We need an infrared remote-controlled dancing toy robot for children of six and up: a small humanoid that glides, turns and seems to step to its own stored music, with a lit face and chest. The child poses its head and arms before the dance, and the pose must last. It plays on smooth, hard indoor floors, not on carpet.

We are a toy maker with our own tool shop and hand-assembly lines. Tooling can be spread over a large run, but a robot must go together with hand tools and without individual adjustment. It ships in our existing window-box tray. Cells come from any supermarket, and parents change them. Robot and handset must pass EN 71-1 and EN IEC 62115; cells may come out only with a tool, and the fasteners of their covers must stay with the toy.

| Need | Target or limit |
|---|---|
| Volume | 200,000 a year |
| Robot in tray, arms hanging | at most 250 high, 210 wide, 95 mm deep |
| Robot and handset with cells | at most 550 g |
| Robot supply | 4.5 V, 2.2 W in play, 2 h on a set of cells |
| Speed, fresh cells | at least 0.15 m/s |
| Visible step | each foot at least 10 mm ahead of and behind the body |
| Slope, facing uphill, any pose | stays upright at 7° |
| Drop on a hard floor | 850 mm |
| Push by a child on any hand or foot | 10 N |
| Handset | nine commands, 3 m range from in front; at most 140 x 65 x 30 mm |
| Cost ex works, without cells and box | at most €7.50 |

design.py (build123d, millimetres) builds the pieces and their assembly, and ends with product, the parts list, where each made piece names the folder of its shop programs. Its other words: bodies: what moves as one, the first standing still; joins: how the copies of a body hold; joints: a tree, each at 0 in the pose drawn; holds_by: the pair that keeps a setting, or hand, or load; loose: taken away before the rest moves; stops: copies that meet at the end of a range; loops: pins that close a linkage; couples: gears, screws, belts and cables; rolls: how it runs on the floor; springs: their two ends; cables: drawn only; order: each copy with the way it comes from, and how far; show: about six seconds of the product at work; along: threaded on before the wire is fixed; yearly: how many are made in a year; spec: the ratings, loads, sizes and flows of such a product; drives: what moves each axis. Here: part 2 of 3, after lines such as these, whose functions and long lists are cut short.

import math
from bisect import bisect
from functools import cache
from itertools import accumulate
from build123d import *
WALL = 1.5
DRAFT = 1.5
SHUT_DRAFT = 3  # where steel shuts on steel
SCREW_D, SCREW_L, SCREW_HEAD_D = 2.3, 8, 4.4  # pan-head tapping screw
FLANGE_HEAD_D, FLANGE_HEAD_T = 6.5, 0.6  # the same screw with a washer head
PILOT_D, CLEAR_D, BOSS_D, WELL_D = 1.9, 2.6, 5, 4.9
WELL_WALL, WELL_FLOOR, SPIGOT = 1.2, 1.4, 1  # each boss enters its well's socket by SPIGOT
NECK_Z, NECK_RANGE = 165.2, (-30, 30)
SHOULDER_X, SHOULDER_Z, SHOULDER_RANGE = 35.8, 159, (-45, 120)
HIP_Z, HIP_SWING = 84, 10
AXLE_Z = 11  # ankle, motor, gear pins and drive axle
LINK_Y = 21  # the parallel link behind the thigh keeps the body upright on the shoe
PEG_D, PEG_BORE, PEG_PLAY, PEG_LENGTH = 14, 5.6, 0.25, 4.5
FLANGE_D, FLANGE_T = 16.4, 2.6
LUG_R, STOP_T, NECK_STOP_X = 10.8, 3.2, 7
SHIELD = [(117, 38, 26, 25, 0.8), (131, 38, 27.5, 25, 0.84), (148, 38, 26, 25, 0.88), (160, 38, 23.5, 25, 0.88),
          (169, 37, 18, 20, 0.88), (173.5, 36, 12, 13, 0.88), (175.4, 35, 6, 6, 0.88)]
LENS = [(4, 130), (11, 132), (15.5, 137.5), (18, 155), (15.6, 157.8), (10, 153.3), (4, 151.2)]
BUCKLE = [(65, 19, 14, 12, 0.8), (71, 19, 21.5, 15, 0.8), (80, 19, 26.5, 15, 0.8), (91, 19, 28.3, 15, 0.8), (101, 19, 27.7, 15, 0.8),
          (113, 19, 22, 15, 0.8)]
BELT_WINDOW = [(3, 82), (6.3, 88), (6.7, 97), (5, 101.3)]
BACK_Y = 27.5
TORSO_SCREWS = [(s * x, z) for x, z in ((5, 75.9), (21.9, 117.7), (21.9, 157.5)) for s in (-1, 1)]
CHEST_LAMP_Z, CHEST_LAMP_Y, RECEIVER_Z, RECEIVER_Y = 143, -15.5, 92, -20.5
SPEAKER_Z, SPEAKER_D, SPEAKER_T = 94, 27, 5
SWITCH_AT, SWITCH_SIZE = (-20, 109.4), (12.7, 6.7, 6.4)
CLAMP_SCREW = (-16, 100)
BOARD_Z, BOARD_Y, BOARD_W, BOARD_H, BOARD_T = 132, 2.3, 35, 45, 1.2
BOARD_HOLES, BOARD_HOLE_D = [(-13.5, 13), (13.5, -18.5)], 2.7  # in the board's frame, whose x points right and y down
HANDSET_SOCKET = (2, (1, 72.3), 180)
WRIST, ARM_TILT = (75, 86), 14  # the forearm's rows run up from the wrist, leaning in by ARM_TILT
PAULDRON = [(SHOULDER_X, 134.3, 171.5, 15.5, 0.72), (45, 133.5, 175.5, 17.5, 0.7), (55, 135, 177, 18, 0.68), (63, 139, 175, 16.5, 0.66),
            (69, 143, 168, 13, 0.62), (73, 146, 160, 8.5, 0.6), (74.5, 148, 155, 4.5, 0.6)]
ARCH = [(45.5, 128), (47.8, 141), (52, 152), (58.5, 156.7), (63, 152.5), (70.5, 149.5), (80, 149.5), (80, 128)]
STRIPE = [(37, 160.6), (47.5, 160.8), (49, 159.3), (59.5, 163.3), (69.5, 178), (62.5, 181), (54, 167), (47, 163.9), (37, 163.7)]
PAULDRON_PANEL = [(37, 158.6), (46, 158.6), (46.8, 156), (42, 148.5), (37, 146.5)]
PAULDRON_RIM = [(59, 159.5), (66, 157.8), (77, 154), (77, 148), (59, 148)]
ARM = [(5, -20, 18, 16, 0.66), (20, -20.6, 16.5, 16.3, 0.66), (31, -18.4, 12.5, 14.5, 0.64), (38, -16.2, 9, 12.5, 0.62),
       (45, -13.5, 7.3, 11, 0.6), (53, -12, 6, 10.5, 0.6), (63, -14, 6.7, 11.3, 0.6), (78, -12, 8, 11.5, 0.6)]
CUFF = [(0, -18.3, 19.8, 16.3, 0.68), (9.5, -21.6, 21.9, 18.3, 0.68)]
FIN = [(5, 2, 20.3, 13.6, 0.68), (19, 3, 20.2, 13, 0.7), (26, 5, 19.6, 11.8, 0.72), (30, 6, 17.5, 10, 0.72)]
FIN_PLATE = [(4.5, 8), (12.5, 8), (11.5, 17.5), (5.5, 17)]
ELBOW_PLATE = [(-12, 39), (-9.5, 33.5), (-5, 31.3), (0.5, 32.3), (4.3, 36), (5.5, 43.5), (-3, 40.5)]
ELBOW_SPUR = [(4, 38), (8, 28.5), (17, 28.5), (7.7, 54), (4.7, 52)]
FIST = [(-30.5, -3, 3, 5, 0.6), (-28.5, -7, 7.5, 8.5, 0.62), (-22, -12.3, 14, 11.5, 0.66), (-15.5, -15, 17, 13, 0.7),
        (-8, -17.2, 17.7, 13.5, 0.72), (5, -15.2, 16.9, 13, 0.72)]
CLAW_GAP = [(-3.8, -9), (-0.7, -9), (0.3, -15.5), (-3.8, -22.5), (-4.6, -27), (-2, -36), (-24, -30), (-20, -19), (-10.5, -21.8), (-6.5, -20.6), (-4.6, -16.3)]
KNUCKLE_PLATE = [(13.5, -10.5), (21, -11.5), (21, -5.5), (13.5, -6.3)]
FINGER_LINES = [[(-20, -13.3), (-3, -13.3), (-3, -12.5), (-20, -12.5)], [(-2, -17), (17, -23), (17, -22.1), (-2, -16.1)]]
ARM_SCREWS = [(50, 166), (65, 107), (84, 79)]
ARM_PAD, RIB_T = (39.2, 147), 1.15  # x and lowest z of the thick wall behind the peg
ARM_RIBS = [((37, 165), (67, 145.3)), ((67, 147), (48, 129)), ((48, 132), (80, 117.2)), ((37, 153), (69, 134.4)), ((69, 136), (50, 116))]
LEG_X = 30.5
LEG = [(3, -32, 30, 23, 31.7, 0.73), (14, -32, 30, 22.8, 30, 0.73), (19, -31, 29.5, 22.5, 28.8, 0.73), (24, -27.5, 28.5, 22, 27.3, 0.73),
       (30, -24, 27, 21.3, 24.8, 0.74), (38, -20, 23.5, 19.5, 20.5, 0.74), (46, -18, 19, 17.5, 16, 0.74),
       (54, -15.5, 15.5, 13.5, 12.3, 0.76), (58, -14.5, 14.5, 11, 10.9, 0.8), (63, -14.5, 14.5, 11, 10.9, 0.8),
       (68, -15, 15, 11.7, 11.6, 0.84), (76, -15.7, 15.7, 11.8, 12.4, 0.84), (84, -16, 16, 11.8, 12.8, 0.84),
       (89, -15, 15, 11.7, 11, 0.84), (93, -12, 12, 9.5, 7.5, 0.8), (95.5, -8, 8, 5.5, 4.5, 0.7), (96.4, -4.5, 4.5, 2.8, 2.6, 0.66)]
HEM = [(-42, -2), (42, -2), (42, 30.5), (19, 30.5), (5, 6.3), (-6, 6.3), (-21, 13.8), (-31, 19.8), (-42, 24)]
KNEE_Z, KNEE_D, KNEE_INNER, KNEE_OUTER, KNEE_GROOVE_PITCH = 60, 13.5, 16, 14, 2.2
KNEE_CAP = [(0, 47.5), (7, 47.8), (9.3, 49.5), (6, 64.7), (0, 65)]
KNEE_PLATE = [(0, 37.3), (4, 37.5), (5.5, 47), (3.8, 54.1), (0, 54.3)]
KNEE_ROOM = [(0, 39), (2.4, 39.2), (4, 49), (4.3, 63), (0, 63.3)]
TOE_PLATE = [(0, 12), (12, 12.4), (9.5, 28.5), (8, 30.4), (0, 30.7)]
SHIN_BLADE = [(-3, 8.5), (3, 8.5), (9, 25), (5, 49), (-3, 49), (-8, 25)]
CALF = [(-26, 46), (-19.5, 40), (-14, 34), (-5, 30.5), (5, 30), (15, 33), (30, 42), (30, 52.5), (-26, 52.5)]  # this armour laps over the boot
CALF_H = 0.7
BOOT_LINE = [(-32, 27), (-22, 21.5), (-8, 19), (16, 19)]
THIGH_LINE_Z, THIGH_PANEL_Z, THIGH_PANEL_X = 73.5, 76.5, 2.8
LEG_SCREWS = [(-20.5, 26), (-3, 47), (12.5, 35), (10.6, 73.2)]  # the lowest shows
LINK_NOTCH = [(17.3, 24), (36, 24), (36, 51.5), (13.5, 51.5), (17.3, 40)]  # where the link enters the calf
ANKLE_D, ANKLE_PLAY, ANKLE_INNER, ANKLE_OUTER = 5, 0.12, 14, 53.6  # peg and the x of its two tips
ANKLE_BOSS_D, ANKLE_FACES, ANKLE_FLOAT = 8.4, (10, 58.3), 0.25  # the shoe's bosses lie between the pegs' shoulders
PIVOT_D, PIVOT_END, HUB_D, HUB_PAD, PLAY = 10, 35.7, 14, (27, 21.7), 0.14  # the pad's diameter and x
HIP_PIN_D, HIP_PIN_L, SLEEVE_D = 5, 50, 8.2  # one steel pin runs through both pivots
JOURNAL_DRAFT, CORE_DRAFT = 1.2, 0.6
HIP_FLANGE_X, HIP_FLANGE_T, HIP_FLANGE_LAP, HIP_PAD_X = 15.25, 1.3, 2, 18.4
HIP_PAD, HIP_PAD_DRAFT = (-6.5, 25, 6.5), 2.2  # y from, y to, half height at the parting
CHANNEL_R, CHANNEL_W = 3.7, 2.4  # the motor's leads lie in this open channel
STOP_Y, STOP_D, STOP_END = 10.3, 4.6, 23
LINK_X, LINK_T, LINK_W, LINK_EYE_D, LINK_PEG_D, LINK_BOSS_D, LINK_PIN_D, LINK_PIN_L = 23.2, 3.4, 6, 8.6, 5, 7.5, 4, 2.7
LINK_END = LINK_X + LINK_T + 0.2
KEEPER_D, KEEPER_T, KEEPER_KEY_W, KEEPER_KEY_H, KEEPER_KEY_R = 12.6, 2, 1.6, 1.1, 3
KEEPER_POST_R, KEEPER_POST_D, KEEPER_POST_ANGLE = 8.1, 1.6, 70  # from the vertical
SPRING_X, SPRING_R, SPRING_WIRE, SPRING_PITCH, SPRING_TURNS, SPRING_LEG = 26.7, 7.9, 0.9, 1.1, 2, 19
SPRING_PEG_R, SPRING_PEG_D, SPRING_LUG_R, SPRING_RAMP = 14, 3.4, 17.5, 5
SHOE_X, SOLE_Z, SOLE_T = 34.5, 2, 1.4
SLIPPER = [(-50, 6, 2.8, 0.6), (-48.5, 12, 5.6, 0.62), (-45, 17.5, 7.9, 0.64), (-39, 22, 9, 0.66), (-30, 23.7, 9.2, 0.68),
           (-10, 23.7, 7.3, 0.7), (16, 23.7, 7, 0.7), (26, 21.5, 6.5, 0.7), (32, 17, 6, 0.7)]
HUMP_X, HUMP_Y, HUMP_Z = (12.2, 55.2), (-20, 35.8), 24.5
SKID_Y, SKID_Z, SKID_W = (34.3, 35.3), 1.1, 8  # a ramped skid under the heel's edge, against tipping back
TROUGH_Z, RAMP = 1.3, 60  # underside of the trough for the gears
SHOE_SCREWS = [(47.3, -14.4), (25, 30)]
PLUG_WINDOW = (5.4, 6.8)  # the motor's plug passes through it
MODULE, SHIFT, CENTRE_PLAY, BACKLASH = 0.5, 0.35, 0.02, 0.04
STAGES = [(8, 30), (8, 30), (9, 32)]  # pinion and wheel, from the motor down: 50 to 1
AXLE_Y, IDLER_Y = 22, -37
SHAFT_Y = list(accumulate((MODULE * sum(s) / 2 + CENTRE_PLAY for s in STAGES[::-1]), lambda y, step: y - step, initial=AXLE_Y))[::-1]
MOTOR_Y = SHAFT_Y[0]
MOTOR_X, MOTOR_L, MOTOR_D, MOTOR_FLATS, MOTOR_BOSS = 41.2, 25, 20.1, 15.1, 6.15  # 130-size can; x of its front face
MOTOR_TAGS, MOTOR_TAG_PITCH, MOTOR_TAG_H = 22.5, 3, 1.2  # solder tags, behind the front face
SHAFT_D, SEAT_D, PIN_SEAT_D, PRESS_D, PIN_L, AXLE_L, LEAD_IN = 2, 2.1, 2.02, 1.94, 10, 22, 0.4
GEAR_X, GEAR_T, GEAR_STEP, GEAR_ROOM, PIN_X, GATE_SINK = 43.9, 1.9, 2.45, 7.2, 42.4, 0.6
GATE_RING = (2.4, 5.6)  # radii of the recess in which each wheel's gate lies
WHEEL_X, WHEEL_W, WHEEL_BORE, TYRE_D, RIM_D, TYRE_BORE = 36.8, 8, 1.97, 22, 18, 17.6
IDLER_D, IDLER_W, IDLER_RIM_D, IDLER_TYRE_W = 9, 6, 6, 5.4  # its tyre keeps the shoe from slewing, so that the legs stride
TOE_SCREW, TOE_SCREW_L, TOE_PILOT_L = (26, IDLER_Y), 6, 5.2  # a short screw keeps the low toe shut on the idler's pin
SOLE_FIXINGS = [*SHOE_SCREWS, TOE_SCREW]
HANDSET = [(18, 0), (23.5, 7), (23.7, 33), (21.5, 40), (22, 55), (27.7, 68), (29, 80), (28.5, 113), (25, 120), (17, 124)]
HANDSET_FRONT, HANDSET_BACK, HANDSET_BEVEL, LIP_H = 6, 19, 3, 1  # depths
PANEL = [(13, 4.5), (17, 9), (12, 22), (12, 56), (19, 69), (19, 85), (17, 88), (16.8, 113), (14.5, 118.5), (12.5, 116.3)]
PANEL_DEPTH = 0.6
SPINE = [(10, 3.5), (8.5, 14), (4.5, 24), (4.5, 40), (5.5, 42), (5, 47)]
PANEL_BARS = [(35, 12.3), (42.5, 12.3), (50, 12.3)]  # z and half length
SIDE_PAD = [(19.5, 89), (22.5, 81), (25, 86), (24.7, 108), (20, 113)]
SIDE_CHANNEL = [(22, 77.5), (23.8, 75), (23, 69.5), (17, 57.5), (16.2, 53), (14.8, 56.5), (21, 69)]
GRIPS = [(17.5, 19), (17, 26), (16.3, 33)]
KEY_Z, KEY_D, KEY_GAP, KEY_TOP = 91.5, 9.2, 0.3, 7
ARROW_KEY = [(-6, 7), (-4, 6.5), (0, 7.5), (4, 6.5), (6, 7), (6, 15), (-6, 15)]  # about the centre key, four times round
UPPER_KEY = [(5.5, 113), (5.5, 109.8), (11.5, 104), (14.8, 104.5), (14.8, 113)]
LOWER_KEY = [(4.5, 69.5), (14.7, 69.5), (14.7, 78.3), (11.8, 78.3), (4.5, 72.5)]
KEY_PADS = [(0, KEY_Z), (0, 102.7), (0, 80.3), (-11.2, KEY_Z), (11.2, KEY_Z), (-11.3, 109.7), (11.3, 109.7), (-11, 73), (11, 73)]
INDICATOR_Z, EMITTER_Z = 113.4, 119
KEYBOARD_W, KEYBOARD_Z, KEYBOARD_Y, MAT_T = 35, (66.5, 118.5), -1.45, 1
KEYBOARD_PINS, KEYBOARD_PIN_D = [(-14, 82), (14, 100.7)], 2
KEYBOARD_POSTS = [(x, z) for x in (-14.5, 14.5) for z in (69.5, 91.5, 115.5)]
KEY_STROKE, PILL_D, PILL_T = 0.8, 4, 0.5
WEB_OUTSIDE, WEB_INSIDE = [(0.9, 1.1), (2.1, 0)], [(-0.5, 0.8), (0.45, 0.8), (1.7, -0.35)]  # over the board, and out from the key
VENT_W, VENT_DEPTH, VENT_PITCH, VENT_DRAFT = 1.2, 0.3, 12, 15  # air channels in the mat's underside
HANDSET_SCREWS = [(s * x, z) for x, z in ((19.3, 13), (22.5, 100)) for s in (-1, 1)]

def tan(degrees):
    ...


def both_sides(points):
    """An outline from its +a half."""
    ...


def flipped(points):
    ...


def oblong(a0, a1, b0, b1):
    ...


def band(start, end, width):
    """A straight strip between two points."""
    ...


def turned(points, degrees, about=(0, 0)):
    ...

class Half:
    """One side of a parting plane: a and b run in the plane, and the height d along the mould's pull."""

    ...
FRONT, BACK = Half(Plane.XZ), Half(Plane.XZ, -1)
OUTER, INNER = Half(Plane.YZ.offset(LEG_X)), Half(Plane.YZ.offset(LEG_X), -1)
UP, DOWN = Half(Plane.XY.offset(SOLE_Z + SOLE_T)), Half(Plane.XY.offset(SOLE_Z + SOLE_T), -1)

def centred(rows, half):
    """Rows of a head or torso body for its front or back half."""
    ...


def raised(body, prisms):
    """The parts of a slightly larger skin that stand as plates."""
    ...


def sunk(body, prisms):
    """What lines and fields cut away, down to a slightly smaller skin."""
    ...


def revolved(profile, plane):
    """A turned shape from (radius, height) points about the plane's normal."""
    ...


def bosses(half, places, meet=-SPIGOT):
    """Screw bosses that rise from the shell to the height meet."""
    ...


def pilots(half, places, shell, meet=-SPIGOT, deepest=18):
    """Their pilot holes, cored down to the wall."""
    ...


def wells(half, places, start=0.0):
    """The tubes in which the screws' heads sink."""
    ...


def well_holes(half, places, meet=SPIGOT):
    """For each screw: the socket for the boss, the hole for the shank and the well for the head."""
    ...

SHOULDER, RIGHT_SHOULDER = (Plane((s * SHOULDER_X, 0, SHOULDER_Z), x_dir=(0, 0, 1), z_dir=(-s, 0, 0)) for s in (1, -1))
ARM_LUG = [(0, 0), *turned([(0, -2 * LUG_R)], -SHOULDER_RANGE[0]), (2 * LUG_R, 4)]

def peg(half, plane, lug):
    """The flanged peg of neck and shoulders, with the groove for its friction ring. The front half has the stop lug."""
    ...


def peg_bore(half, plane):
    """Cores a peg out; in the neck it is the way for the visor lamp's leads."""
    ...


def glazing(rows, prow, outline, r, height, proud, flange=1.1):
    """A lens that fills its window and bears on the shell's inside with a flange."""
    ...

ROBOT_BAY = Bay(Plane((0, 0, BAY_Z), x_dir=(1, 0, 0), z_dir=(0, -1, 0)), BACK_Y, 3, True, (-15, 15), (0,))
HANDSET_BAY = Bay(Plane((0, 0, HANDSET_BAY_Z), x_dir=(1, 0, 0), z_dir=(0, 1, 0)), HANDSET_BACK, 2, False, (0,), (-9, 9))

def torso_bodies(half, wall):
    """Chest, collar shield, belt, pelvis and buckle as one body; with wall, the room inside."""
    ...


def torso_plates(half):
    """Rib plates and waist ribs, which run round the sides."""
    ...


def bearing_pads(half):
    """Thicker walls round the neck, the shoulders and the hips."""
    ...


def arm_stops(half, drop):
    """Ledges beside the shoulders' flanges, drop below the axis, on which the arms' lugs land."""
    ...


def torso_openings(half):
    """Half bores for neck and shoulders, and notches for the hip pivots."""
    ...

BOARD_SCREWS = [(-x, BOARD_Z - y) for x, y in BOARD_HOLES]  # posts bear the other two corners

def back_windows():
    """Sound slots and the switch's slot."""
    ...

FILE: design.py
def make_torso_back():
    inside, (x, z), (long, wide, deep) = BACK_Y - WALL, SWITCH_AT, SWITCH_SIZE
    switch = oblong(x - long / 2, x + long / 2, z - wide / 2, z + wide / 2)
    lug_way = oblong(SHOULDER_X - PEG_LENGTH - FLANGE_T - 0.2, SHOULDER_X - PEG_LENGTH, SHOULDER_Z - 6.5, SHOULDER_Z + 5.5)
    with BuildPart() as room:
        add(torso_bodies(BACK, WALL))
        add(ROBOT_BAY.block(), mode=Mode.SUBTRACT)
        add([BACK.prism(side, 0, LUG_R + 0.3, draft=0.75, true_at=LUG_R) for side in (lug_way, flipped(lug_way))])  # the arms' lugs pass the bay's corners
        add(bearing_pads(BACK), mode=Mode.SUBTRACT)
        add(arm_stops(BACK, 0.03 - LUG_R * math.cos(math.radians(SHOULDER_RANGE[1]))), mode=Mode.SUBTRACT)
        add(wells(BACK, TORSO_SCREWS, -3) + bosses(BACK, [CLAMP_SCREW], inside - deep - 3), mode=Mode.SUBTRACT)
        add([BACK.pin(a, b, BOARD_Y, ROBOT_BAY.floor, diameter, 0.75) for places, diameter in ((BOARD_SCREWS, BOSS_D), (flipped(BOARD_SCREWS), 2))
             for a, b in places], mode=Mode.SUBTRACT)
        # seats for the speaker and the switch
        add([BACK.pin(0, SPEAKER_Z, inside - 2, 40, SPEAKER_D + 2.2), BACK.prism(switch, inside - 2.5, 40, grow=1.3, draft=0)], mode=Mode.SUBTRACT)
        add([BACK.pin(0, SPEAKER_Z, inside - 3.2, inside, SPEAKER_D + 0.2), BACK.prism(switch, inside - 2.8, inside, grow=0.1, draft=0)])
    with BuildPart() as shell:
        add(torso_bodies(BACK, 0))
        add(torso_plates(BACK))
        add(BACK.below(), mode=Mode.SUBTRACT)
        add(room.part, mode=Mode.SUBTRACT)
        add([ROBOT_BAY.pocket(), *back_windows()], mode=Mode.SUBTRACT)
        add(torso_openings(BACK) + ROBOT_BAY.openings(), mode=Mode.SUBTRACT)
        add(well_holes(BACK, TORSO_SCREWS), mode=Mode.SUBTRACT)
        add(BACK.pin(*CLAMP_SCREW, inside - deep - 4, inside, PILOT_D + 0.02, -0.5), mode=Mode.SUBTRACT)
        add([BACK.pin(a, b, BOARD_Y - 1, ROBOT_BAY.floor - 1, PILOT_D + 0.02, -0.5) for a, b in BOARD_SCREWS], mode=Mode.SUBTRACT)
    return shell.part


def make_chest_lens():
    shield = centred(SHIELD, FRONT)
    with BuildPart() as lens:
        add(glazing(shield, 0, LENS, 6, 26, -0.3))
        flutes = [FRONT.prism(oblong(x - 0.7, x + 0.7, 133 + x * x / 50, 149 + x * x / 60), 18, 30, draft=0) for x in (-13, -10, -7, 7, 10, 13)]
        add(raised(FRONT.skin(shield, WALL + 0.75), flutes), mode=Mode.SUBTRACT)
        # socket for the lamp
        add(FRONT.pin(0, CHEST_LAMP_Z, -CHEST_LAMP_Y, 24.7, 7.2, 0.75))
        add(FRONT.pin(0, CHEST_LAMP_Z, -CHEST_LAMP_Y - 1, 23.6, 5.2, -0.6), mode=Mode.SUBTRACT)
    return lens.part


def make_belt_window():
    with BuildPart() as pane:
        add(glazing(centred(BUCKLE, FRONT), 0, BELT_WINDOW, 8, 28, 0.8, 1))
        # two ribs hold the receiver
        add([FRONT.rib(oblong(s * 3.15, s * 4.35, RECEIVER_Z - 3, RECEIVER_Z + 3), -RECEIVER_Y - 0.5, 26.5) for s in (-1, 1)])
    return pane.part


def make_speaker_clamp():
    """One arm holds the switch in its seat, and the other, by a pad, the speaker."""
    (x, z), (sx, sz) = CLAMP_SCREW, SWITCH_AT
    over_speaker = (-x - 4, z - SPEAKER_Z)
    with BuildPart() as clamp:
        with BuildSketch():
            for end in (over_speaker, (sx - x, z - sz + 3.6)):
                SlotCenterPoint((end[0] / 2, end[1] / 2), end, 4)
        extrude(amount=-2)
        with BuildSketch():
            with Locations(over_speaker):
                Circle(1.5)
        extrude(amount=SWITCH_SIZE[2] - SPEAKER_T, taper=1)
        with BuildSketch():
            Circle(3.8)
        extrude(amount=-4.4, taper=1)
        with BuildSketch():
            Circle(BOSS_D / 2 + 0.15)
        extrude(amount=-3, taper=1, mode=Mode.SUBTRACT)
        with BuildSketch():
            Circle(CLEAR_D / 2)
        extrude(amount=-5, mode=Mode.SUBTRACT)
    return clamp.part


def make_main_board():
    with BuildPart() as board:
        with BuildSketch():
            RectangleRounded(BOARD_W, BOARD_H, 1.5)
            with Locations(*BOARD_HOLES):
                Circle(BOARD_HOLE_D / 2, mode=Mode.SUBTRACT)
        extrude(amount=BOARD_T)
    return board.part


# ================================================================ arms
def forearm_half(half):
    return Half(Plane((WRIST[0], 0, WRIST[1]), x_dir=(1, 0, tan(ARM_TILT)), z_dir=(0, -1, 0)), half.side)


def pauldron_half(half):
    return Half(Plane((0, 0, 0), x_dir=(0, 0, 1), z_dir=(0, 1, 0)), -half.side)


def arch(half, wall=0.0):
    """The opening under the pauldron, from which the upper arm comes."""
    return half.prism(ARCH, grow=wall, r=2, draft=-DRAFT)


def arm_bodies(half, wall):
    """Pauldron, arm, fin, cuff and fist as one body; with wall, the room inside."""
    limb = forearm_half(half)
    with BuildPart() as arm:
        add(pauldron_half(half).skin(PAULDRON, wall))
        add(arch(half, wall), mode=Mode.SUBTRACT)
        add(limb.skin(ARM, wall))
        add(limb.skin(FIN, wall))
        add(limb.skin(CUFF, wall))
        add(limb.skin(FIST, wall) - limb.loft([(CLAW_GAP, -3, wall - 0.1), (CLAW_GAP, 7, wall + 0.3), (CLAW_GAP, 11, wall + 1), (CLAW_GAP, 15, wall + 3.2)], r=2))
    return arm.part


def arm_shell(half, inserts):
    limb = forearm_half(half)
    # a thick wall behind the peg, and crossed ribs that keep the open half of the upper arm from twisting
    with BuildPart() as bracing:
        add(half.rib(oblong(SHOULDER_X, ARM_PAD[0], ARM_PAD[1], NECK_Z + 15), -3, 24))
        add([half.rib(band(*rib, RIB_T), 0.3, 22) for rib in ARM_RIBS])
    with BuildPart() as room:
        add(arm_bodies(half, WALL))
        add([*inserts, bracing.part], mode=Mode.SUBTRACT)
    with BuildPart() as shell:
        add(arm_bodies(half, 0))
        add(raised(pauldron_half(half).skin(PAULDRON, -1), [half.prism(STRIPE, d1=25, true_at=15)]))
        add(raised(pauldron_half(half).skin(PAULDRON, -0.6), [half.prism(PAULDRON_PANEL, d1=25, r=1, true_at=15),
                                                              half.prism(PAULDRON_RIM, -2.8, 25, true_at=15) - arch(half, 0.5)]))
        add(raised(limb.skin(ARM, -1.3), [limb.prism(plate, -2.6, 20, r=1, true_at=10) for plate in [ELBOW_SPUR, ELBOW_PLATE][:1 + (half is FRONT)]]))
        add(raised(limb.skin(ARM, -0.8), [limb.prism(FIN_PLATE, d1=20, true_at=13)]) if half is FRONT else [])
        add(raised(limb.skin(FIST, -0.7), [limb.prism(KNUCKLE_PLATE, d1=20, true_at=8)]))
        add(sunk(limb.skin(FIST, 0.35), [limb.prism(line, -2.5, 16, draft=-0.75) for line in FINGER_LINES]), mode=Mode.SUBTRACT)
        add(peg(half, SHOULDER, ARM_LUG))
        add(half.below(), mode=Mode.SUBTRACT)
        add(room.part, mode=Mode.SUBTRACT)
        add(peg_bore(half, SHOULDER), mode=Mode.SUBTRACT)
    return shell.part


@cache
def make_left_arm_front():
    with BuildPart() as shell:
        add(arm_shell(FRONT, bosses(FRONT, ARM_SCREWS)))
        holes = pilots(FRONT, ARM_SCREWS, shell.part)
        add([FRONT.pin(a, b, -SPIGOT, 0, BOSS_D) for a, b in ARM_SCREWS])
        add(holes, mode=Mode.SUBTRACT)
    return shell.part


@cache
def make_left_arm_back():
    with BuildPart() as shell:
        add(arm_shell(BACK, wells(BACK, ARM_SCREWS, -3)))
        add(well_holes(BACK, ARM_SCREWS), mode=Mode.SUBTRACT)
    return shell.part


def other_hand(piece):
    with BuildPart() as mirrored:
        add(piece)
        mirror(about=Plane.YZ, mode=Mode.REPLACE)
    return mirrored.part


def make_right_arm_front():
    return other_hand(make_left_arm_front())


def make_right_arm_back():
    return other_hand(make_left_arm_back())


# ================================================================ legs
def leg_rows(half):
    return [(z, front, back, inner if half is INNER else outer, full) for z, front, back, inner, outer, full in LEG]


def hem(half):
    """The V-shaped lower edge, which lets the shin rock over the shoe."""
    return half.prism(HEM, -2.5, 35, r=4, draft=SHUT_DRAFT, true_at=22)


def shin_plate(outline, grow=0.0):
    return FRONT.prism([(LEG_X + x, z) for x, z in both_sides(outline)], 8, 40, grow, draft=0)


def leg_shell(half, inserts):
    rows, knee = leg_rows(half), KNEE_INNER if half is INNER else KNEE_OUTER
    lines = [[*BOOT_LINE, *((y, z + 0.9) for y, z in BOOT_LINE[::-1])], oblong(-20, 20, THIGH_LINE_Z - 0.4, THIGH_LINE_Z + 0.4)]
    fields = [half.prism(line, -2.5, 30, draft=-0.75) for line in lines]
    fields += [half.prism(oblong(-20, 20, THIGH_PANEL_Z, HIP_Z + 8), THIGH_PANEL_X, 20, draft=-DRAFT)] * (half is OUTER)
    tip, face = (abs(x - LEG_X) for x in ((ANKLE_INNER, ANKLE_FACES[0]) if half is INNER else (ANKLE_OUTER, ANKLE_FACES[1])))
    r, shoulder = ANKLE_D / 2, face + ANKLE_FLOAT
    ankle = [(0, tip), (r - 0.35, tip), (r - 0.04, tip + 0.3), (r, shoulder), (r + 1.3, shoulder), (r + 1.5, 40), (0, 40)]
    axis = Plane(half.at(0, KNEE_Z), z_dir=half.pull)
    with BuildPart() as room:
        add(half.skin(rows, WALL))
        add(raised(half.skin(rows, WALL - CALF_H), [half.prism(CALF, -2.9, 30, -WALL, r=12, true_at=15)]))
        add(half.skin(rows, -0.3) & shin_plate(KNEE_ROOM))
        add(half.pin(0, KNEE_Z, knee - WALL - 0.8, 5, KNEE_D - 2 * WALL - 0.6, DRAFT))
        add([*inserts, revolved(ankle, Plane(half.at(0, AXLE_Z), z_dir=half.pull))], mode=Mode.SUBTRACT)
    with BuildPart() as shell:
        add(half.skin(rows))
        add(sunk(half.skin(rows, 0.4), fields), mode=Mode.SUBTRACT)
        add(raised(half.skin(rows, -CALF_H), [half.prism(CALF, -2.7, 30, r=12, true_at=15)]))
        add(raised(half.skin(rows, -0.9), [shin_plate(TOE_PLATE)]))
        add(raised(half.skin(rows, -1.4), [half.prism(SHIN_BLADE, 10, r=2, true_at=22)] * (half is OUTER)))
        add(half.skin(rows, -1.8) & shin_plate(KNEE_CAP))
        add(half.skin(rows, -2.6) & shin_plate(KNEE_PLATE))
        r = KNEE_D / 2
        add(revolved([(0, 4), (r + 0.3, 4), (r, knee - 2), (r - 1, knee - 0.8), (r - 2.4, knee - 0.8), (r - 2.8, knee), (0, knee)], axis))
        add([half.prism(oblong(-r, r, z - 0.3, z + 0.3), knee - 0.4, knee + 0.5, draft=-10, true_at=knee - 0.4)
             for k in (-1, 0, 1) for z in [KNEE_Z + k * KNEE_GROOVE_PITCH]], mode=Mode.SUBTRACT)
        add(half.below(), mode=Mode.SUBTRACT)
        add(room.part, mode=Mode.SUBTRACT)
        add(hem(half), mode=Mode.SUBTRACT)
    return shell.part


def hip_slot():
    """The pivot's stop peg runs in this slot; its ends stop the leg."""
    with BuildPart() as slot:
        with BuildSketch(INNER.level(LEG_X - STOP_END - 1)):
            SlotArc(Edge.make_circle(STOP_Y, Plane((0, HIP_Z, 0)), 0.95 - HIP_SWING, HIP_SWING - 0.95), STOP_D + 0.5)
        extrude(amount=6, dir=INNER.pull, taper=0.6)
    return slot.part


def link_notch():
    return INNER.prism(LINK_NOTCH, -1, LEG_X - LINK_X + 0.4, draft=SHUT_DRAFT, true_at=LEG_X - LINK_X)


SPRING_SPLAY = math.asin((SPRING_R + (SPRING_PEG_D + SPRING_WIRE) / 2) / SPRING_PEG_R)
SPRING_WRAP = 360 * SPRING_TURNS + 180 + 2 * math.degrees(SPRING_SPLAY)
SPRING_END = SPRING_X + SPRING_PITCH * SPRING_WRAP / 360
HUB_END = PIVOT_END - 0.2

def spring_rib():
    """The spring's legs grip this rib. Its ramps spread them as the spring is pushed on."""
    reach = (SPRING_LUG_R * math.sin(SPRING_SPLAY) - SPRING_R - SPRING_WIRE / 2) / math.cos(SPRING_SPLAY) - 0.05
    foot, top = (oblong(-a, a, HIP_Z - SPRING_LUG_R - 1.2, HIP_Z - SPRING_LUG_R) for a in (reach, reach - SPRING_RAMP))
    knee = LEG_X - SPRING_END - 1.3
    return INNER.loft([(top, knee - SPRING_RAMP, -0.07), (foot, knee, -0.03), (foot, 20, 0.2)])


def hip_bore():
    """Tapered like its pivot, with a lead-in at the mouth."""
    mouth, r, slope = LEG_X - HIP_PAD_X, (PIVOT_D + PLAY) / 2, tan(JOURNAL_DRAFT)
    taper, end = (PIVOT_END - HIP_PAD_X) / 2 * slope, LEG_X - PIVOT_END
    profile = [(0, end), (r - taper, end), (r + taper - slope, mouth - 1), (r + taper + 1.4, mouth + 0.4), (0, mouth + 0.4)]
    return revolved(profile, Plane(INNER.at(0, HIP_Z), z_dir=INNER.pull))


@cache
def make_left_leg_inner():
    pad, pad_x = HUB_PAD
    # the hub stands on a thick pad, and four gussets tie it to the walls
    gussets = [INNER.rib(band((-16, HIP_Z - 16 * s), (16, HIP_Z + 16 * s), RIB_T), LEG_X - SPRING_X + 0.8, 20) for s in (-1, 1)]
    with BuildPart() as bracing:
        add([INNER.pin(0, HIP_Z, -3, 20, HUB_D + 2 * (HUB_END - LEG_X - 3) * tan(JOURNAL_DRAFT), JOURNAL_DRAFT), INNER.pin(0, HIP_Z, LEG_X - pad_x, 21, pad), *gussets])
        add([*wells(INNER, LEG_SCREWS, -3), spring_rib()])
    with BuildPart() as shell:
        add(leg_shell(INNER, [bracing.part]))
        add([INNER.pin(0, HIP_Z, LEG_X - HUB_END, 0, HUB_D, JOURNAL_DRAFT), spring_rib() & INNER.below()])
        add([*well_holes(INNER, LEG_SCREWS), hip_slot(), link_notch(), hip_bore()], mode=Mode.SUBTRACT)
    return shell.part


@cache
def make_left_leg_outer():
    with BuildPart() as shell:
        add(leg_shell(OUTER, bosses(OUTER, LEG_SCREWS)))
        holes = pilots(OUTER, LEG_SCREWS, shell.part)
        add([OUTER.pin(a, b, -SPIGOT, 0, BOSS_D) for a, b in LEG_SCREWS])
        add(holes, mode=Mode.SUBTRACT)
    return shell.part


def make_right_leg_inner():
    return other_hand(make_left_leg_inner())


def make_right_leg_outer():
    return other_hand(make_left_leg_outer())


# ================================================================ hips
PIVOT_OUT, PIVOT_IN = (Half(Plane.XY.offset(HIP_FLANGE_X - HIP_FLANGE_T), side) for side in (1, -1))


def hip_plate(y1, grow=0.0):
    """The plate's outline, which wedges in the drafted notches of both torso halves."""
    y0, _, high = HIP_PAD
    edge = [(y, high + grow - abs(y) * tan(HIP_PAD_DRAFT)) for y in (y0, 0, y1)]
    return [*((y, -z) for y, z in edge), *edge[::-1]]


def journal(y, diameter, start, end, root=0.0, draft=CORE_DRAFT):
    """A drafted peg of this mean diameter, with a chamfered tip and a chamfer at its root."""
    r, taper = diameter / 2, (end - start) * tan(draft) / 2
    foot = [(r + taper + root, start)] * bool(root)
    return revolved([(0, start), *foot, (r + taper, start + root), (r - taper, end - 0.3), (r - taper - 0.3, end), (0, end)], Plane((y, 0, 0)))


def make_hip_pivot():
    """The torso halves trap its plate, and the steel pin in its sleeve carries the leg's side load to the other hip.
    It fits either side; z points out of the pelvis, from the robot's middle."""
    y0, y1, high = HIP_PAD
    parting, r, floor = HIP_FLANGE_X - HIP_FLANGE_T, HIP_PIN_D / 2 + 0.01, HIP_PIN_L / 2 + 0.2
    mouth = r + floor * tan(CORE_DRAFT)
    channel = oblong(y0 - 2, -CHANNEL_R, -CHANNEL_W / 2, CHANNEL_W / 2)
    with BuildPart() as pivot:
        add(PIVOT_OUT.prism(hip_plate(y1 - 1.5, HIP_FLANGE_LAP), 0, HIP_FLANGE_T, r=1, draft=0))
        add(PIVOT_OUT.prism(hip_plate(y1), 0, HIP_PAD_X - parting, r=0.5, draft=0.5, true_at=HIP_FLANGE_T))
        add(PIVOT_OUT.prism(oblong(high, y1 - 1.8, 2.6 - high, high - 2.6), -1, HIP_PAD_X - parting - 2, r=1), mode=Mode.SUBTRACT)
        add(PIVOT_IN.pin(0, 0, parting - 0.03, 0, SLEEVE_D, CORE_DRAFT))
        add([journal(0, PIVOT_D, HIP_PAD_X, PIVOT_END, 0.6, JOURNAL_DRAFT), journal(STOP_Y, STOP_D, HIP_PAD_X, STOP_END),
             journal(LINK_Y, LINK_BOSS_D, HIP_PAD_X, LINK_X - 0.2), journal(LINK_Y, LINK_PEG_D, LINK_X - 0.2, LINK_END, 0.2)])
        add(revolved([(0, -1), (mouth + 1.2, -1), (mouth, 0.2), (r, floor), (0, floor)], Plane.XY), mode=Mode.SUBTRACT)
        for half in (PIVOT_OUT, PIVOT_IN):
            add(half.prism(channel, 0, 25, draft=-CORE_DRAFT), mode=Mode.SUBTRACT)
        with BuildSketch(Plane.XY.offset(PIVOT_END)):  # notches for the keeper's keys
            with GridLocations(0, 2 * KEEPER_KEY_R + 2.8, 1, 2):
                Rectangle(KEEPER_KEY_W + 0.06, 3)
        extrude(amount=-KEEPER_KEY_H - 0.2, mode=Mode.SUBTRACT)
        add([PIVOT_OUT.pin(y, 0, end - parting, end - parting - SCREW_L - 0.8 + clamped, PILOT_D + 0.06, -0.5)
             for y, end, clamped in ((0, PIVOT_END, KEEPER_T), (LINK_Y, LINK_END, 0))], mode=Mode.SUBTRACT)
    return pivot.part


def make_hip_keeper():
    """Screwed to the pivot's end, on its axis: it holds the leg on and carries the spring's fixed peg. It fits either hip."""
    r, tip, fence = SPRING_PEG_D / 2, SPRING_X - PIVOT_END - 2.4, SPRING_END - PIVOT_END + 0.8
    posts = [turned([(0, KEEPER_POST_R)], s * KEEPER_POST_ANGLE)[0] for s in (-1, 1)]
    with BuildPart() as keeper:
        with BuildSketch():
            Circle(KEEPER_D / 2)
            for x, y in posts:
                SlotCenterPoint((x / 2, y / 2), (x, y), KEEPER_POST_D + 0.8)
            SlotCenterPoint((0, -SPRING_PEG_R / 2), (0, -SPRING_PEG_R), 6.4)
            Circle(CLEAR_D / 2, mode=Mode.SUBTRACT)
            with GridLocations(2 * CHANNEL_R + 3.6, 0, 2, 1):
                RectangleRounded(4, CHANNEL_W + 0.4, 0.5, mode=Mode.SUBTRACT)
        extrude(amount=KEEPER_T)
        with BuildSketch():
            with GridLocations(0, 2 * KEEPER_KEY_R + 1.6, 1, 2):
                Rectangle(KEEPER_KEY_W, 1.6)
        extrude(amount=-KEEPER_KEY_H, taper=3)
        # the peg's point finds its way between the spring's legs; a fence keeps them on it, and two posts keep the coil down
        add(revolved([(0, 0), (r + 0.08, 0), (r - 0.02, tip + 1.6), (0.5, tip), (0, tip)], Plane((0, -SPRING_PEG_R, 0))))
        with BuildSketch():
            with Locations((0, -SPRING_PEG_R)):
                Rectangle(6, 1.4)
            with Locations(*posts):
                Circle(KEEPER_POST_D / 2)
        extrude(amount=fence, taper=0.6)
    return keeper.part


def spring_path():
    """A coil whose crossed legs grip the keeper's peg and the thigh's rib."""
    with BuildLine() as path:
        coil = Helix(SPRING_PITCH, SPRING_PITCH * SPRING_WRAP / 360, SPRING_R, mode=Mode.PRIVATE).rotate(Axis.Z, -math.degrees(SPRING_SPLAY))
        first, last = (Vector(0, 0, 1).cross(coil @ end).normalized() * SPRING_LEG for end in (0, 1))
        Line(coil @ 0 - first, coil @ 0)
        add(coil)
        Line(coil @ 1, coil @ 1 + last)
    return path.wire()


def make_hip_spring():
    path = spring_path()
    with BuildPart() as spring:
        with BuildSketch(Plane(path @ 0, z_dir=path % 0)):
            Circle(SPRING_WIRE / 2)
        sweep(path=path)
    return spring.part


def make_leg_link():
    """Parallel to the leg and as long: the eye turns on the hip's peg, the pins in the shoe."""
    half = (HIP_Z - AXLE_Z) / 2
    with BuildPart() as link:
        with BuildSketch():
            SlotCenterToCenter(2 * half, LINK_W, rotation=90)
            with Locations((0, half)):
                Circle(LINK_EYE_D / 2)
        extrude(amount=LINK_T / 2, both=True)
        for diameter, reach in ((LINK_W - 0.8, 0.4), (LINK_PIN_D, LINK_PIN_L)):
            with Locations((0, -half)):
                Cylinder(diameter / 2, LINK_T + 2 * reach)
        with Locations((0, half)):
            Cylinder((LINK_PEG_D + PLAY + LINK_T * tan(CORE_DRAFT)) / 2, 2 * LINK_T, mode=Mode.SUBTRACT)
        mouths = link.edges(Select.LAST).filter_by(GeomType.CIRCLE)
        chamfer(mouths + link.edges().group_by(Axis.Z)[0] + link.edges().group_by(Axis.Z)[-1], 0.3)
        with Locations((0, -half)):  # cores the pins out
            Cylinder(0.8, LINK_T + 4 * LINK_PIN_L, mode=Mode.SUBTRACT)
    return link.part


# ================================================================ shoes
def hump(wall):
    """The instep and heel, which cover the drive."""
    (x0, x1), (y0, y1) = HUMP_X, HUMP_Y
    with BuildPart() as instep:
        with BuildSketch(UP.level(-2 - wall)):
            with Locations(((x0 + x1) / 2, (y0 + y1) / 2)):
                Rectangle(x1 - x0 - 2 * wall + 0.1, y1 - y0 - 2 * wall + 0.1)
        extrude(amount=HUMP_Z - SOLE_Z - SOLE_T + 2, taper=DRAFT)
        for end, radius in ((0, 10), (-1, 12)):
            fillet(instep.faces().sort_by(Axis.Z)[-1].edges().sort_by(Axis.Y)[end], radius - wall)
        for end, radius in ((0, 3.2), (-1, 7.5)):
            fillet([edge for edge in instep.faces().sort_by(Axis.X)[end].edges() if edge.center().Z > SOLE_Z], radius - wall)
    return instep.part


def shoe_bodies(wall):
    with BuildPart() as shoe:
        add(UP.skin([(y, SHOE_X - w, SHOE_X + w, high, full) for y, w, high, full in SLIPPER], wall))
        add(hump(wall))
        if not wall:  # the ankle's bosses, under the shin
            add(seat(0, AXLE_Z, ANKLE_BOSS_D, 0, 2 * SHOE_X, -1, SHUT_DRAFT) & UP.prism(oblong(*ANKLE_FACES, -10, 10), -2.5, 15, draft=1, true_at=over_sole(AXLE_Z)))
    return shoe.part


def over_sole(z):
    return z - SOLE_Z - SOLE_T


def bearing_walls():
    """Outline and axis height of each wall that carries shafts. The sole has the seats, the shoe closes them."""
    idler = [oblong(WHEEL_X + s * (IDLER_W / 2 + 0.3), WHEEL_X + s * (PIN_L / 2 + 1), IDLER_Y - 2.5, IDLER_Y + 2.5) for s in (-1, 1)]
    drive = [oblong(MOTOR_X + 0.15, GEAR_X - 0.25, MOTOR_Y - 4.4, AXLE_Y + 2.6),
             oblong(GEAR_X + GEAR_ROOM + 0.25, PIN_X + PIN_L + 0.95, SHAFT_Y[1] - 2.6, AXLE_Y + 2.6),
             oblong(WHEEL_X - WHEEL_W / 2 - 1.95, WHEEL_X - WHEEL_W / 2 - 0.55, AXLE_Y - 2.6, AXLE_Y + 2.6),
             *(oblong(x, x + 2, LINK_Y - 3.8, LINK_Y + 3.8) for x in (LINK_X - 2.6, LINK_X + LINK_T + 0.6))]
    return [(wall, AXLE_Z) for wall in drive] + [(wall, IDLER_D / 2) for wall in idler]


def seat(y, z, diameter, x0, x1, way, draft=0.75, lead_in=0.0):
    """A half-round seat along x that opens up (way 1) or down (way -1). A lead-in chamfers its mouth at the wall's top."""
    r, reach, rise = diameter / 2, 12, SEAT_D / 2 - lead_in
    mouth = [(r + rise * tan(draft), rise), (r + 2 * lead_in, rise + 2 * lead_in)] * bool(lead_in)
    flank = [(r, 0), *mouth, (r + 2 * lead_in + reach * tan(draft), reach)]
    with BuildPart() as room:
        with BuildSketch(Plane.YZ.offset(x0)):
            with BuildLine():
                ThreePointArc((y - r, z), (y, z - way * r), (y + r, z))
                Polyline(*((y + a, z + way * b) for a, b in both_sides(flank)))
            make_face()
        extrude(amount=x1 - x0, dir=(1, 0, 0))
    return room.part


def wide_seats(way):
    """Seats of the motor's front boss and the link's pins, which reach into both mouldings."""
    return [seat(MOTOR_Y, AXLE_Z, MOTOR_BOSS + 0.1, MOTOR_X - 0.1, GEAR_X, way),
            seat(LINK_Y, AXLE_Z, LINK_PIN_D + PLAY, LINK_X - LINK_PIN_L - 0.4, LINK_X + LINK_T + LINK_PIN_L + 0.4, way)]


def shoe_openings():
    """Notches for the ankle pegs, the link's slot and the window for the motor's plug."""
    top, x, (wide, long) = over_sole(HUMP_Z), MOTOR_X - MOTOR_TAGS, PLUG_WINDOW
    notches = ((ANKLE_FACES[0] - 2, ANKLE_INNER + 0.5), (ANKLE_OUTER - 0.4, ANKLE_FACES[1] + 2))
    ends = UP.prism(oblong(*ANKLE_FACES, -10, 10), -5, 15, 0.2, draft=SHUT_DRAFT, true_at=over_sole(AXLE_Z + ANKLE_D / 2))
    swing = LINK_W / 2 + (HUMP_Z - AXLE_Z) * tan(HIP_SWING) + 0.5
    slots = [oblong(LINK_X - 0.3, LINK_X + LINK_T + 0.3, LINK_Y - swing, LINK_Y + swing), oblong(x - wide / 2, x + wide / 2, MOTOR_Y - long / 2, MOTOR_Y + long / 2)]
    return [*(seat(0, AXLE_Z, ANKLE_D + ANKLE_PLAY, *span, -1, SHUT_DRAFT) & ends for span in notches),
            *(UP.prism(slot, top - 2.6, top + 0.3, r=0.5, draft=SHUT_DRAFT, true_at=top) for slot in slots)]


SHOE_MEET = 2.1  # height of the screw bosses' ends above the parting


@cache
def make_left_shoe():
    caps = [UP.rib(wall, over_sole(z + SEAT_D / 2)) for wall, z in bearing_walls()]
    caps[1] = UP.rib(oblong(GEAR_X + GEAR_ROOM + 0.25, HUMP_X[1], SHAFT_Y[1] - 1.5, AXLE_Y + 2.6), over_sole(AXLE_Z + SEAT_D / 2))
    pads = [UP.rib(oblong(x, x + 1, MOTOR_Y - 5, MOTOR_Y + 5), over_sole(AXLE_Z + MOTOR_FLATS / 2)) for x in (MOTOR_X - 19, MOTOR_X - 6)]
    with BuildPart() as room:
        add(shoe_bodies(WALL))
        add(caps + pads + bosses(UP, SOLE_FIXINGS, SHOE_MEET), mode=Mode.SUBTRACT)
    with BuildPart() as shoe:
        add(shoe_bodies(0))
        holes = pilots(UP, SHOE_SCREWS, shoe.part, SHOE_MEET, 14)
        holes.append(UP.pin(*TOE_SCREW, SHOE_MEET - 1, SHOE_MEET + TOE_PILOT_L, PILOT_D + 0.02, -0.5))
        add(UP.below(), mode=Mode.SUBTRACT)
        add(room.part, mode=Mode.SUBTRACT)
        add(shoe_openings() + wide_seats(-1) + holes, mode=Mode.SUBTRACT)
    return shoe.part


def motor_can(grow=0.0):
    with BuildSketch() as section:
        Circle(MOTOR_D / 2 + grow)
        Rectangle(2 * MOTOR_D, MOTOR_FLATS + 2 * grow, mode=Mode.INTERSECT)
    return section.sketch


def sole_windows():
    """Where the wheel and the idler reach the floor."""
    slots = [oblong(WHEEL_X - w / 2, WHEEL_X + w / 2, y - half, y + half) for w, y, half in ((WHEEL_W + 0.8, AXLE_Y, 9), (IDLER_W + 0.4, IDLER_Y, 5))]
    return [DOWN.prism(slot, -0.2, SOLE_T + 0.2, r=0.5, draft=0) for slot in slots]


TROUGH = oblong(GEAR_X, GEAR_X + GEAR_ROOM, SHAFT_Y[1] - 5.5, AXLE_Y + 5.5)


def sole_trough():
    """Room under the gear wheels."""
    return DOWN.prism(TROUGH, -0.1, SOLE_T - 0.3, 0.1, 0.5, draft=0)


@cache
def make_left_sole():
    rear, posts = MOTOR_X - MOTOR_L, ((ANKLE_FACES[0] + 0.3, ANKLE_INNER - 0.3), (ANKLE_OUTER + 0.9, ANKLE_FACES[1] - 0.3))
    with BuildPart() as sole:
        extrude((shoe_bodies(0) - UP.below()).faces().sort_by(Axis.Z)[0], amount=SOLE_T, dir=DOWN.pull)
        # cradle for the motor
        add([UP.prism(oblong(x, x + 1.2, MOTOR_Y - 10.4, MOTOR_Y + 10.4), -0.5, 3.5, draft=0.75) for x in (rear + 4, MOTOR_X - 6)])
        extrude(Plane.YZ.offset(rear).location * Pos(MOTOR_Y, AXLE_Z) * motor_can(0.03), amount=MOTOR_L, dir=(1, 0, 0), mode=Mode.SUBTRACT)
        add(UP.prism(oblong(rear - 1.3, rear - 0.1, MOTOR_Y - 4.5, MOTOR_Y + 4.5), -0.5, 2.5, draft=0))
        add([UP.prism(wall, -0.5, top, draft=0.6, true_at=top) for wall, z in bearing_walls() for top in [over_sole(z + SEAT_D / 2)]])
        add([UP.prism(oblong(*span, -ANKLE_D / 2 - 0.05, ANKLE_D / 2 + 0.05), -0.5, top, draft=0.75, true_at=top) for span in posts for top in [over_sole(AXLE_Z - ANKLE_D / 2 - 0.03)]])
        add([DOWN.pin(a, b, -SHOE_MEET - SPIGOT, 1, WELL_D + 2 * WELL_WALL, 0.75) for a, b in SOLE_FIXINGS])
        # the trough under the gears and the heel's skid ride over steps on their ramps
        under, run = -over_sole(TROUGH_Z), (SOLE_Z - SKID_Z) * tan(RAMP)
        add(DOWN.prism(TROUGH, SOLE_T, under, draft=RAMP, true_at=under))
        x0, x1 = WHEEL_X - SKID_W / 2, WHEEL_X + SKID_W / 2
        add(DOWN.loft([(oblong(x0 - run, x1 + run, SKID_Y[0] - run, HUMP_Y[1] - 0.1), SOLE_T, 0), (oblong(x0, x1, *SKID_Y), -over_sole(SKID_Z), 0)]))
        add([sole_trough(), *sole_windows(), *well_holes(DOWN, SOLE_FIXINGS, -SHOE_MEET)], mode=Mode.SUBTRACT)
        # a rib keeps the second gear clear of the first one's wheel
        top = over_sole(AXLE_Z - SEAT_D / 2 - 0.1)
        add(UP.prism(oblong(GEAR_X - 0.8, GEAR_X + GEAR_STEP - 0.25, SHAFT_Y[2] - 0.8, SHAFT_Y[2] + 0.8), -SOLE_T, top, draft=0.6, true_at=top))
        # the gear pins lie tight in their seats, and the axle runs in its own
        shafts = [*((y, AXLE_Z, PIN_SEAT_D, PIN_X, PIN_L) for y in SHAFT_Y[1:3]), (AXLE_Y, AXLE_Z, SEAT_D, PIN_X + PIN_L - AXLE_L, AXLE_L),
                  (IDLER_Y, IDLER_D / 2, SEAT_D, WHEEL_X - PIN_L / 2, PIN_L)]
        add([*(seat(y, z, diameter, x - 0.1, x + length + 0.1, 1, lead_in=LEAD_IN) for y, z, diameter, x, length in shafts), *wide_seats(1)], mode=Mode.SUBTRACT)
    return sole.part


def make_right_shoe():
    return other_hand(make_left_shoe())


def make_right_sole():
    return other_hand(make_left_sole())


# ================================================================ shoe drives
def teeth(count, shift):
    """Involute spur teeth, 20 degrees. A pinion has a tooth on +x, a wheel has a gap there."""
    pitch, pressure = MODULE * count / 2, math.radians(20)
    base, root, tip = pitch * math.cos(pressure), pitch + MODULE * (shift - 1.25), pitch + MODULE * (shift + (0.85 if shift > 0 else 1.15))
    start = max(base, root + 0.05)

    def flank(r, side, k):
        roll = math.acos(min(base / r, 1))
        half = (MODULE * (math.pi / 2 + 2 * shift * math.tan(pressure)) - BACKLASH) / (2 * pitch) + math.tan(pressure) - pressure - math.tan(roll) + roll
        return turned([(r, 0)], math.degrees(side * half) + 360 * (k + 0.5 * (shift < 0)) / count)[0]

    edges = []
    for k in range(count):
        rise, fall = ([flank(r, side, k) for r in (root, start, (start + tip) / 2, tip)] for side in (-1, 1))
        edges += [Edge.make_line(*rise[:2]), Edge.make_three_point_arc(*rise[1:]), Edge.make_line(rise[3], fall[3]),
                  Edge.make_three_point_arc(*fall[:0:-1]), Edge.make_line(fall[1], fall[0]), Edge.make_line(fall[0], flank(root, -1, k + 1))]
    return Face(Wire(edges))


def gear(steps, bore, gated=None):
    """A moulded gear from (outline, z from, z to) steps. Its gate lies sunk in a ring in the face at gated."""
    with BuildPart() as wheel:
        for outline, z0, z1 in steps:
            with BuildSketch(Plane.XY.offset(z0)):
                add(outline) if isinstance(outline, Face) else Circle(outline / 2)
            extrude(amount=z1 - z0)
        Cylinder(bore / 2, 3 * GEAR_ROOM, mode=Mode.SUBTRACT)
        mouths = wheel.edges().filter_by(GeomType.CIRCLE).filter_by(lambda edge: abs(edge.radius - bore / 2) < 0.001 and edge.is_closed)
        chamfer(mouths, 0.2)
        if gated is not None:
            with BuildSketch(Plane.XY.offset(gated)):
                Circle(GATE_RING[1])
                Circle(GATE_RING[0], mode=Mode.SUBTRACT)
            extrude(amount=GATE_SINK, both=True, mode=Mode.SUBTRACT)
    return wheel.part


def make_pinion():
    return gear([(teeth(STAGES[0][0], SHIFT), 0, GEAR_T + 1.3), (3.8, GEAR_T + 1.3, GEAR_STEP + GEAR_T + 0.3)], PRESS_D)


def make_first_gear():
    return gear([(teeth(STAGES[0][1], -SHIFT), 0, GEAR_T), (teeth(STAGES[1][0], SHIFT), GEAR_T, GEAR_ROOM)], SEAT_D, 0)


def make_second_gear():
    return gear([(teeth(STAGES[1][1], -SHIFT), GEAR_STEP, GEAR_STEP + GEAR_T), (teeth(STAGES[2][0], SHIFT), GEAR_STEP + GEAR_T, GEAR_ROOM)], SEAT_D, GEAR_STEP)


def make_output_gear():
    return gear([(teeth(STAGES[2][1], -SHIFT), 2 * GEAR_STEP, GEAR_ROOM), (4.2, GEAR_STEP, 2 * GEAR_STEP), (3.9, 0, GEAR_STEP)], PRESS_D, GEAR_ROOM)


def make_drive_axle():
    with BuildPart() as axle:
        Cylinder(SHAFT_D / 2, AXLE_L, align=(Align.CENTER, Align.CENTER, Align.MIN))
        chamfer(axle.edges().filter_by(GeomType.CIRCLE), 0.3)
    return axle.part


def spool(half_section):
    """A wheel from the half of its section above the middle plane."""
    return revolved([*half_section, *((r, -z) for r, z in half_section[::-1])], Plane.XY)


def make_drive_wheel():
    r, w, bore = RIM_D / 2, WHEEL_W / 2, WHEEL_BORE / 2
    return spool([(bore, w - 0.3), (bore + 0.3, w), (2.4, w), (2.5, 0.75), (r - 1.4, 0.75), (r - 1.3, w), (r - 0.05, w), (r, 1.2), (r + 0.4, 0.8)])


def tyre_ring(diameter, bore, width, edge):
    """A tyre with a groove for its rim's bead."""
    r, w = bore / 2, width / 2
    with BuildPart() as ring:
        add(spool([(r + 0.4, 0.8), (r, 1.2), (r - 0.05, w), (diameter / 2, w)]))
        fillet(ring.edges().filter_by(GeomType.CIRCLE).group_by(SortBy.RADIUS)[-1], edge)
    return ring.part


def make_tyre():
    return tyre_ring(TYRE_D, TYRE_BORE, WHEEL_W, 1.2)


def make_idler():
    r, w, bore = IDLER_RIM_D / 2, IDLER_W / 2, SEAT_D / 2 + 0.05
    return spool([(bore, w - 0.3), (bore + 0.3, w), (r - 0.3, w), (r - 0.05, w - 0.3), (r, 1.2), (r + 0.4, 0.8)])


def make_idler_tyre():
    return tyre_ring(IDLER_D, IDLER_RIM_D - 0.2, IDLER_TYRE_W, 0.6)


# ================================================================ handset
def handset_body(half, depth, wall=0.0, under=-1):
    outline, knee = both_sides(HANDSET), depth - HANDSET_BEVEL
    return half.loft([(outline, under, -wall - under * tan(DRAFT)), (outline, knee - wall / 2, -wall - knee * tan(DRAFT)),
                      (outline, depth - wall, -wall / 2 - HANDSET_BEVEL - knee * tan(DRAFT))], r=6)


def key_shapes(levels):
    """The nine keys through (height, growth) levels."""
    outlines = [*(turned(ARROW_KEY, 90 * k, (0, KEY_Z)) for k in range(4)), UPPER_KEY, flipped(UPPER_KEY), LOWER_KEY, flipped(LOWER_KEY)]
    centre = [(0, levels[0][0]), *((KEY_D / 2 + grow, d) for d, grow in levels), (0, levels[-1][0])]
    return [revolved(centre, Plane(FRONT.at(0, KEY_Z), z_dir=FRONT.pull)), *(FRONT.loft([(o, *level) for level in levels], 1.8) for o in outlines)]


def emitter_hole(half):
    return half.lying([(0, 2), (1.6, 2), (1.6, 5.4), (0, 5.8)], Plane.XY.offset(EMITTER_Z))


def key_windows():
    return [*key_shapes([(HANDSET_FRONT - 2.4, KEY_GAP + 2.4 * tan(SHUT_DRAFT)), (HANDSET_FRONT, KEY_GAP)]),
            FRONT.pin(0, INDICATOR_Z, HANDSET_FRONT + 0.4, HANDSET_FRONT - 2.4, 3.1, SHUT_DRAFT)]


HANDSET_MEET = 3.6  # the front's bosses reach this far into the back


def make_handset_front():
    face, panel, outline = HANDSET_FRONT, HANDSET_FRONT - PANEL_DEPTH, both_sides(HANDSET)
    inside, mat = face - 2, 0.85 * MAT_T - KEYBOARD_Y
    with BuildPart() as shell:
        add(handset_body(FRONT, face, under=0))
        add(FRONT.prism(both_sides(PANEL), panel, face + 1, r=0.8, draft=-10, true_at=panel), mode=Mode.SUBTRACT)
        add([FRONT.prism(oblong(-half + 0.6, half - 0.6, z - 0.4, z + 0.4), panel - 0.3, face + 1, draft=0) for z, half in PANEL_BARS], mode=Mode.SUBTRACT)
        add(FRONT.prism(both_sides(SPINE), panel - 0.5, face + 0.3, r=0.8, draft=10, true_at=panel))
        add([FRONT.pin(0, INDICATOR_Z, face + 0.1, panel - 0.5, 4.6, 10), FRONT.prism(oblong(-6.5, 6.5, 48.8, 51.2), panel - 0.5, face, r=1, draft=10, true_at=face)])
        for pad in (SIDE_PAD, flipped(SIDE_PAD)):
            add(FRONT.prism(pad, face - 0.5, face + 0.7, r=0.8, draft=15, true_at=face))
            add(FRONT.prism(pad, face + 0.1, face + 1, -1.5, draft=0), mode=Mode.SUBTRACT)
        add([FRONT.prism(side, face - 0.5, face + 1, r=0.5, draft=-15, true_at=face - 0.3) for side in (SIDE_CHANNEL, flipped(SIDE_CHANNEL))], mode=Mode.SUBTRACT)
        grips = [turned(oblong(-3.6, 3.6, -1.2, 1.2), -50, (x, z)) for x, z in GRIPS]
        add([FRONT.prism(side, face - 0.7, face + 1, r=1.1, draft=-15, true_at=face) for grip in grips for side in (grip, flipped(grip))], mode=Mode.SUBTRACT)
        add(FRONT.loft([(outline, -1, 0.03 - WALL), (outline, 2, -0.05 - WALL), (outline, inside, -2 - WALL)], r=6), mode=Mode.SUBTRACT)
        add(FRONT.prism(outline, -1, LIP_H + 0.1, -0.75, r=6, draft=0), mode=Mode.SUBTRACT)
        # ribs squeeze the mat's edges on the board, and two pins place both
        add([FRONT.rib(oblong(s * 16.2, s * 17.2, KEYBOARD_Z[0] + 1, KEYBOARD_Z[1] - 5), mat, inside + 0.5) for s in (-1, 1)])
        add([FRONT.pin(x, z, 0, inside + 0.5, KEYBOARD_PIN_D - 0.1, 0.6) for x, z in KEYBOARD_PINS])
        add([FRONT.pin(x, z, -HANDSET_MEET, inside + 0.5, BOSS_D - 0.2, 0.6) for x, z in HANDSET_SCREWS])
        add([FRONT.pin(x, z, -HANDSET_MEET - 1, inside + 0.2, PILOT_D + 0.02, -0.5) for x, z in HANDSET_SCREWS], mode=Mode.SUBTRACT)
        add([*key_windows(), emitter_hole(FRONT)], mode=Mode.SUBTRACT)
    return shell.part


def make_handset_back():
    outline = both_sides(HANDSET)
    with BuildPart() as room:
        add(handset_body(BACK, HANDSET_BACK, WALL, -2))
        add(HANDSET_BAY.block() + wells(BACK, HANDSET_SCREWS, HANDSET_MEET - SPIGOT), mode=Mode.SUBTRACT)
    with BuildPart() as shell:
        add(handset_body(BACK, HANDSET_BACK, under=0))
        add(BACK.prism(outline, -LIP_H, 0, -0.85, r=6, draft=0))
        add(room.part, mode=Mode.SUBTRACT)
        add([BACK.pin(x, z, KEYBOARD_Y + BOARD_T, HANDSET_BACK - 0.5, 2.4, 0.6) for x, z in KEYBOARD_POSTS])
        add(HANDSET_BAY.pocket(), mode=Mode.SUBTRACT)
        add([*HANDSET_BAY.openings(), *well_holes(BACK, HANDSET_SCREWS, HANDSET_MEET), emitter_hole(BACK)], mode=Mode.SUBTRACT)
    return shell.part


KEYBOARD = Plane((0, KEYBOARD_Y, 0), x_dir=(-1, 0, 0), z_dir=(0, 1, 0))


def pill_places():
    return [Plane(FRONT.at(x, z, KEY_STROKE - KEYBOARD_Y), z_dir=FRONT.pull).location for x, z in KEY_PADS]


def key_vents():
    """An air channel under each column of keys, open at both ends of the mat, so that no key works against shut-in air."""
    top, (z0, z1) = VENT_DEPTH - KEYBOARD_Y, KEYBOARD_Z
    return [FRONT.prism(oblong(x - VENT_W / 2, x + VENT_W / 2, z0, z1), top - 2 * VENT_DEPTH, top, draft=VENT_DRAFT, true_at=top) for x in (-VENT_PITCH, 0, VENT_PITCH)]


def make_key_mat():
    base, (z0, z1), socket = -KEYBOARD_Y, KEYBOARD_Z, HANDSET_SOCKET[1][1]
    with BuildPart() as mat:
        add(FRONT.prism(oblong(-KEYBOARD_W / 2, KEYBOARD_W / 2, z0 + 0.5, z1 - 2), base, base + MAT_T, r=1.5, draft=0))
        add(key_shapes([*((base + d, grow) for d, grow in WEB_OUTSIDE), (KEY_TOP, -0.06)]))
        fillet(mat.edges().group_by(Axis.Y)[0], 0.5)
        # each key stands on a conical web that snaps through, and the carbon pill in its stem bridges the comb on the board
        add(key_shapes([(base + d, grow) for d, grow in WEB_INSIDE]), mode=Mode.SUBTRACT)
        add(key_vents(), mode=Mode.SUBTRACT)
        add([FRONT.pin(x, z, base + KEY_STROKE + 0.2, base + 2, PILL_D + 1.2) for x, z in KEY_PADS])
        add([place * make_pill() for place in pill_places()], mode=Mode.SUBTRACT)
        add([FRONT.pin(0, INDICATOR_Z, 0, 5, 4.2), *(FRONT.pin(x, z, 0, 5, KEYBOARD_PIN_D + 0.1) for x, z in KEYBOARD_PINS)], mode=Mode.SUBTRACT)
        add(FRONT.prism(oblong(-2.4, 2.4, socket - 1.7, socket + 1.7), 0, 5, r=0.8, draft=0), mode=Mode.SUBTRACT)  # room for the socket's solder joints
    return mat.part


def make_handset_board():
    z0, z1 = KEYBOARD_Z
    with BuildPart() as board:
        with BuildSketch():
            with Locations((0, (z0 + z1) / 2)):
                RectangleRounded(KEYBOARD_W, z1 - z0, 1.5)
            with Locations(*flipped(KEYBOARD_PINS)):
                Circle(KEYBOARD_PIN_D / 2 + 0.1, mode=Mode.SUBTRACT)
            with Locations((-1.27, INDICATOR_Z), (1.27, INDICATOR_Z)):
                Circle(0.45, mode=Mode.SUBTRACT)
        extrude(amount=BOARD_T)
    return board.part


# ================================================================ bought parts
def tapping_screw(shank):
    """A pan head with a cross recess on this outline of the shank, from its tip up."""
    head, seat = SCREW_HEAD_D / 2, shank[-1][1]
    with BuildPart() as screw:
        add(revolved([*shank, (head, seat), (head, 1.1), (head - 0.75, 1.9), (0, 1.9)], Plane.XY))
        with BuildSketch(Plane.XY.offset(1.9)):
            Rectangle(2.4, 0.55)
            Rectangle(0.55, 2.4)
        extrude(amount=-1.1, mode=Mode.SUBTRACT)
    return screw.part


def pointed_shank(length):
    return [(0, -length), (0.25, -length), (SCREW_D / 2, 1.85 - length), (SCREW_D / 2, 0)]


def make_screw(length=SCREW_L):
    return tapping_screw(pointed_shank(length))


def make_hip_screw():
    return tapping_screw([*pointed_shank(SCREW_L), (FLANGE_HEAD_D / 2, 0), (FLANGE_HEAD_D / 2, FLANGE_HEAD_T)])
